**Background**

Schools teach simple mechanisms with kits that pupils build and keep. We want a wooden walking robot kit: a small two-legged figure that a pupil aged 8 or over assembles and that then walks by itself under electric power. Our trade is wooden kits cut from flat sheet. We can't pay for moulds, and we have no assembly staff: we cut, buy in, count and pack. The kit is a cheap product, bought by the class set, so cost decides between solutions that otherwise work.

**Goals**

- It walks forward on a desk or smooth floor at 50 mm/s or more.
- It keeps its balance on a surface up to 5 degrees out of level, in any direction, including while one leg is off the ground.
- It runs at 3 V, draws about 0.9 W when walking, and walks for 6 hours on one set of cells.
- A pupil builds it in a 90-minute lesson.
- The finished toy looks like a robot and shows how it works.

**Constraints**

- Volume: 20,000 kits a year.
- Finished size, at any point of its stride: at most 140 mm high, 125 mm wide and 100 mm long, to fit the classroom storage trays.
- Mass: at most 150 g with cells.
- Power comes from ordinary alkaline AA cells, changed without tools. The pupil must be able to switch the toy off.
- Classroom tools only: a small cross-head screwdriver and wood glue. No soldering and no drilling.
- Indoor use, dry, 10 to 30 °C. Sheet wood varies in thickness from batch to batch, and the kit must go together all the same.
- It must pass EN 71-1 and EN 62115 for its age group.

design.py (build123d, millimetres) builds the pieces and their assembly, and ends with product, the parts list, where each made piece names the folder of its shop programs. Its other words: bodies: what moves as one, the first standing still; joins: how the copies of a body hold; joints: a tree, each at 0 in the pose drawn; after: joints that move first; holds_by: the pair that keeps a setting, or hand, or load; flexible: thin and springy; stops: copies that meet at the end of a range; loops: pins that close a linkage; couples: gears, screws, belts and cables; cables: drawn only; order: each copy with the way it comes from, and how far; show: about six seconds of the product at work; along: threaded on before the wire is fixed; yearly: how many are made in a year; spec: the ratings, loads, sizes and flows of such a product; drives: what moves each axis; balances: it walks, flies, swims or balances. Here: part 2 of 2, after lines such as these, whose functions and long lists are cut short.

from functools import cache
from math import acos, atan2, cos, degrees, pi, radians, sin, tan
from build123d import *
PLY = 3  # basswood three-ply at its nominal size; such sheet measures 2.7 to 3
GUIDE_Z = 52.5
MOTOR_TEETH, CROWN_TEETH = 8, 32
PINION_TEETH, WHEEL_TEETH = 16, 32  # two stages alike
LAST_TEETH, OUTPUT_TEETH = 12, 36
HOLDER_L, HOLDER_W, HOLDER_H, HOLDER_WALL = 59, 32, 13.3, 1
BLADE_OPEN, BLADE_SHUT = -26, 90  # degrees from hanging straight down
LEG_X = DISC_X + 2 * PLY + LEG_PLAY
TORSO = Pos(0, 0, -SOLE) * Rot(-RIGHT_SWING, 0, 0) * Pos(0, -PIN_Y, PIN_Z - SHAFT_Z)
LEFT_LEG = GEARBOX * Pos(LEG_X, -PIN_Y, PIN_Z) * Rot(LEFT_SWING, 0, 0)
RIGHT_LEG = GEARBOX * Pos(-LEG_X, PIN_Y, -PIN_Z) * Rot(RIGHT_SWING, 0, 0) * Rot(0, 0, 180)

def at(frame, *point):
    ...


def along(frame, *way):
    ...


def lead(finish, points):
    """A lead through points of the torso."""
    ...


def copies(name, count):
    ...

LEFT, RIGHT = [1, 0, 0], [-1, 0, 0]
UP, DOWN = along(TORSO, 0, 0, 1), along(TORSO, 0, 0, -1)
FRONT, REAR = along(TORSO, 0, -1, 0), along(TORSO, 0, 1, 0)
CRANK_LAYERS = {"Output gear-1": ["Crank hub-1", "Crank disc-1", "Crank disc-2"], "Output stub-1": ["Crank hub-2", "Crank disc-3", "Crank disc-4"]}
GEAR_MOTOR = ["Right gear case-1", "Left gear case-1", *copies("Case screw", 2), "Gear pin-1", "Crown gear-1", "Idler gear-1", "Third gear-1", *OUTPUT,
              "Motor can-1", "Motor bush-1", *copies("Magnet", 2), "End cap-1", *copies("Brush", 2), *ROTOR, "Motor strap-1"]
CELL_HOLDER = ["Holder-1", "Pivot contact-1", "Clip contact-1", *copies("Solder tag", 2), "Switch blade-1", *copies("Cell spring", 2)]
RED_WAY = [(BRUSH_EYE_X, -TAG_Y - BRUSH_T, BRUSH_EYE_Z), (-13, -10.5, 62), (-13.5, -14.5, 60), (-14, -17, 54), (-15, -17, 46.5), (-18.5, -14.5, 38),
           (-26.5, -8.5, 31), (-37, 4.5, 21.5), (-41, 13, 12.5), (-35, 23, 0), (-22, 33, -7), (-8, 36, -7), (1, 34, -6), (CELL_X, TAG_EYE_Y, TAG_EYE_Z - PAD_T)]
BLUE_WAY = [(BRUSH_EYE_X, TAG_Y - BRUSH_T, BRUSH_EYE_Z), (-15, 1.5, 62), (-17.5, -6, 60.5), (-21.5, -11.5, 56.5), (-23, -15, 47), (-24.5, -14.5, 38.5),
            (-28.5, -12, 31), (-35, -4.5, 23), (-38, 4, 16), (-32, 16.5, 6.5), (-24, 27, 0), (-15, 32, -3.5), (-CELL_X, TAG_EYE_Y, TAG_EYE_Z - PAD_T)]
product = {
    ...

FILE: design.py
    "loops": [
        {"between": ["left leg", "torso"], "type": "slot", "at": at(TORSO, LEG_X + PLY / 2, 0, GUIDE_Z), "axis": LEFT, "along": along(LEFT_LEG, 0, 0, 1)},
        {"between": ["right leg", "torso"], "type": "slot", "at": at(TORSO, -LEG_X - PLY / 2, 0, GUIDE_Z), "axis": LEFT, "along": along(RIGHT_LEG, 0, 0, 1)},
    ],
    "couples": [
        {"follows": "third gear", "drive": "crank", "ratio": -OUTPUT_TEETH / LAST_TEETH, "between": ["Third gear-1", "Output gear-1"]},
        {"follows": "idler gear", "drive": "third gear", "ratio": -WHEEL_TEETH / PINION_TEETH, "between": ["Idler gear-1", "Third gear-1"]},
        {"follows": "crown gear", "drive": "idler gear", "ratio": -WHEEL_TEETH / PINION_TEETH, "between": ["Crown gear-1", "Idler gear-1"]},
        {"follows": "rotor", "drive": "crown gear", "ratio": CROWN_TEETH / MOTOR_TEETH, "between": ["Motor pinion-1", "Crown gear-1"]},
    ],
    # At 3 V the output turns 90 times a minute unloaded, and 75 to 80 walking. Lifting the toy on its crank takes 0.007 N m.
    # The catalogue's 0.078 N m names no voltage: it is taken as the stall at 6 V, and halved. The rated torque is an estimate.
    "drives": [{"joint": "crank", "by": ["Motor can-1", "Rotor-1"], "rated": 0.015, "peak": 0.04, "speed": 540, "brake": False}],
    "balances": True,
    # One rail: 3 V from two AA cells in series; 0.15 A unloaded, about 0.3 A walking and 1.1 A stalled. The switch's 2 A is an estimate.
    # There is no board, brake, encoder or sensor, and no fuse: the toy takes alkaline cells only, whose own resistance limits a short.
    # Left cell's plus - solder tag - red lead - front brush - rotor - rear brush - blue lead - solder tag - spring - right cell's minus.
    # The knife switch links the right cell's plus (clip) to the left cell's minus (pivot and spring); opening it stops the motor.
    "cables": [lead("#c81e32 plastic", RED_WAY), lead("#1e64b4 plastic", BLUE_WAY)],
    "order": [
        {"put": GEAR_MOTOR},
        {"put": ["Gearbox shim-2"], "from": RIGHT, "travel": 15},
        {"put": ["Right side plate-1"], "from": RIGHT, "travel": 15},
        {"put": ["Gearbox shim-1"], "from": LEFT, "travel": 15},
        {"put": ["Left side plate-1"], "from": LEFT, "travel": 15},
        {"put": ["Body plate-1"], "from": FRONT, "travel": 10},
        {"put": ["Body plate-2"], "from": REAR, "travel": 10},
        {"put": copies("Motor screw", 2), "from": LEFT, "travel": 30},
        {"put": ["Shoulder packing-1"], "from": LEFT, "travel": 12},
        {"put": ["Shoulder strip-1"], "from": LEFT, "travel": 12},
        {"put": ["Shoulder screw-1", "Shoulder screw-2"], "from": LEFT, "travel": 15},
        {"put": ["Shoulder packing-2"], "from": RIGHT, "travel": 12},
        {"put": ["Shoulder strip-2"], "from": RIGHT, "travel": 12},
        {"put": ["Shoulder screw-3", "Shoulder screw-4"], "from": RIGHT, "travel": 15},
        *[{"put": [layer], "from": side, "travel": 12} for side, layers in zip((LEFT, RIGHT), CRANK_LAYERS.values()) for layer in layers],
        {"put": ["Foam pad-1"], "from": DOWN, "travel": 10},
        {"put": ["Foam pad-2"], "from": DOWN, "travel": 10},
        {"put": CELL_HOLDER, "from": DOWN, "travel": 15},
        {"group": "left leg", "steps": [{"put": ["Leg-1"]}, {"put": ["Foot-1", "Foot-2"], "from": LEFT, "travel": 40}]},
        {"put": ["@left leg"], "from": LEFT, "travel": 40},
        {"put": ["Crank screw-1", "Guide screw-1"], "from": LEFT, "travel": 15},
        {"group": "right leg", "steps": [{"put": ["Leg-2"]}, {"put": ["Foot-3", "Foot-4"], "from": RIGHT, "travel": 40}]},
        {"put": ["@right leg"], "from": RIGHT, "travel": 45},
        {"put": ["Crank screw-2", "Guide screw-2"], "from": RIGHT, "travel": 15},
        # The cells go in last, and are changed the same way: between the legs from behind, then up into the holder.
        *[{"put": [cell], "path": [along(TORSO, 0, 0, -HOLDER_H), along(TORSO, 0, HOLDER_L, 0)]} for cell in copies("Cell", 2)],
    ],
    "show": [{"move": {"switch": BLADE_SHUT}, "seconds": 1}, {"move": {"crank": 1800}, "seconds": 4, "steady": True}, {"move": {"switch": 0}, "seconds": 1}],
    "spec": {"grams": 118, "size": [111, 82, 120], "volts": 3, "watts": 0.9, "run_hours": 6},
}
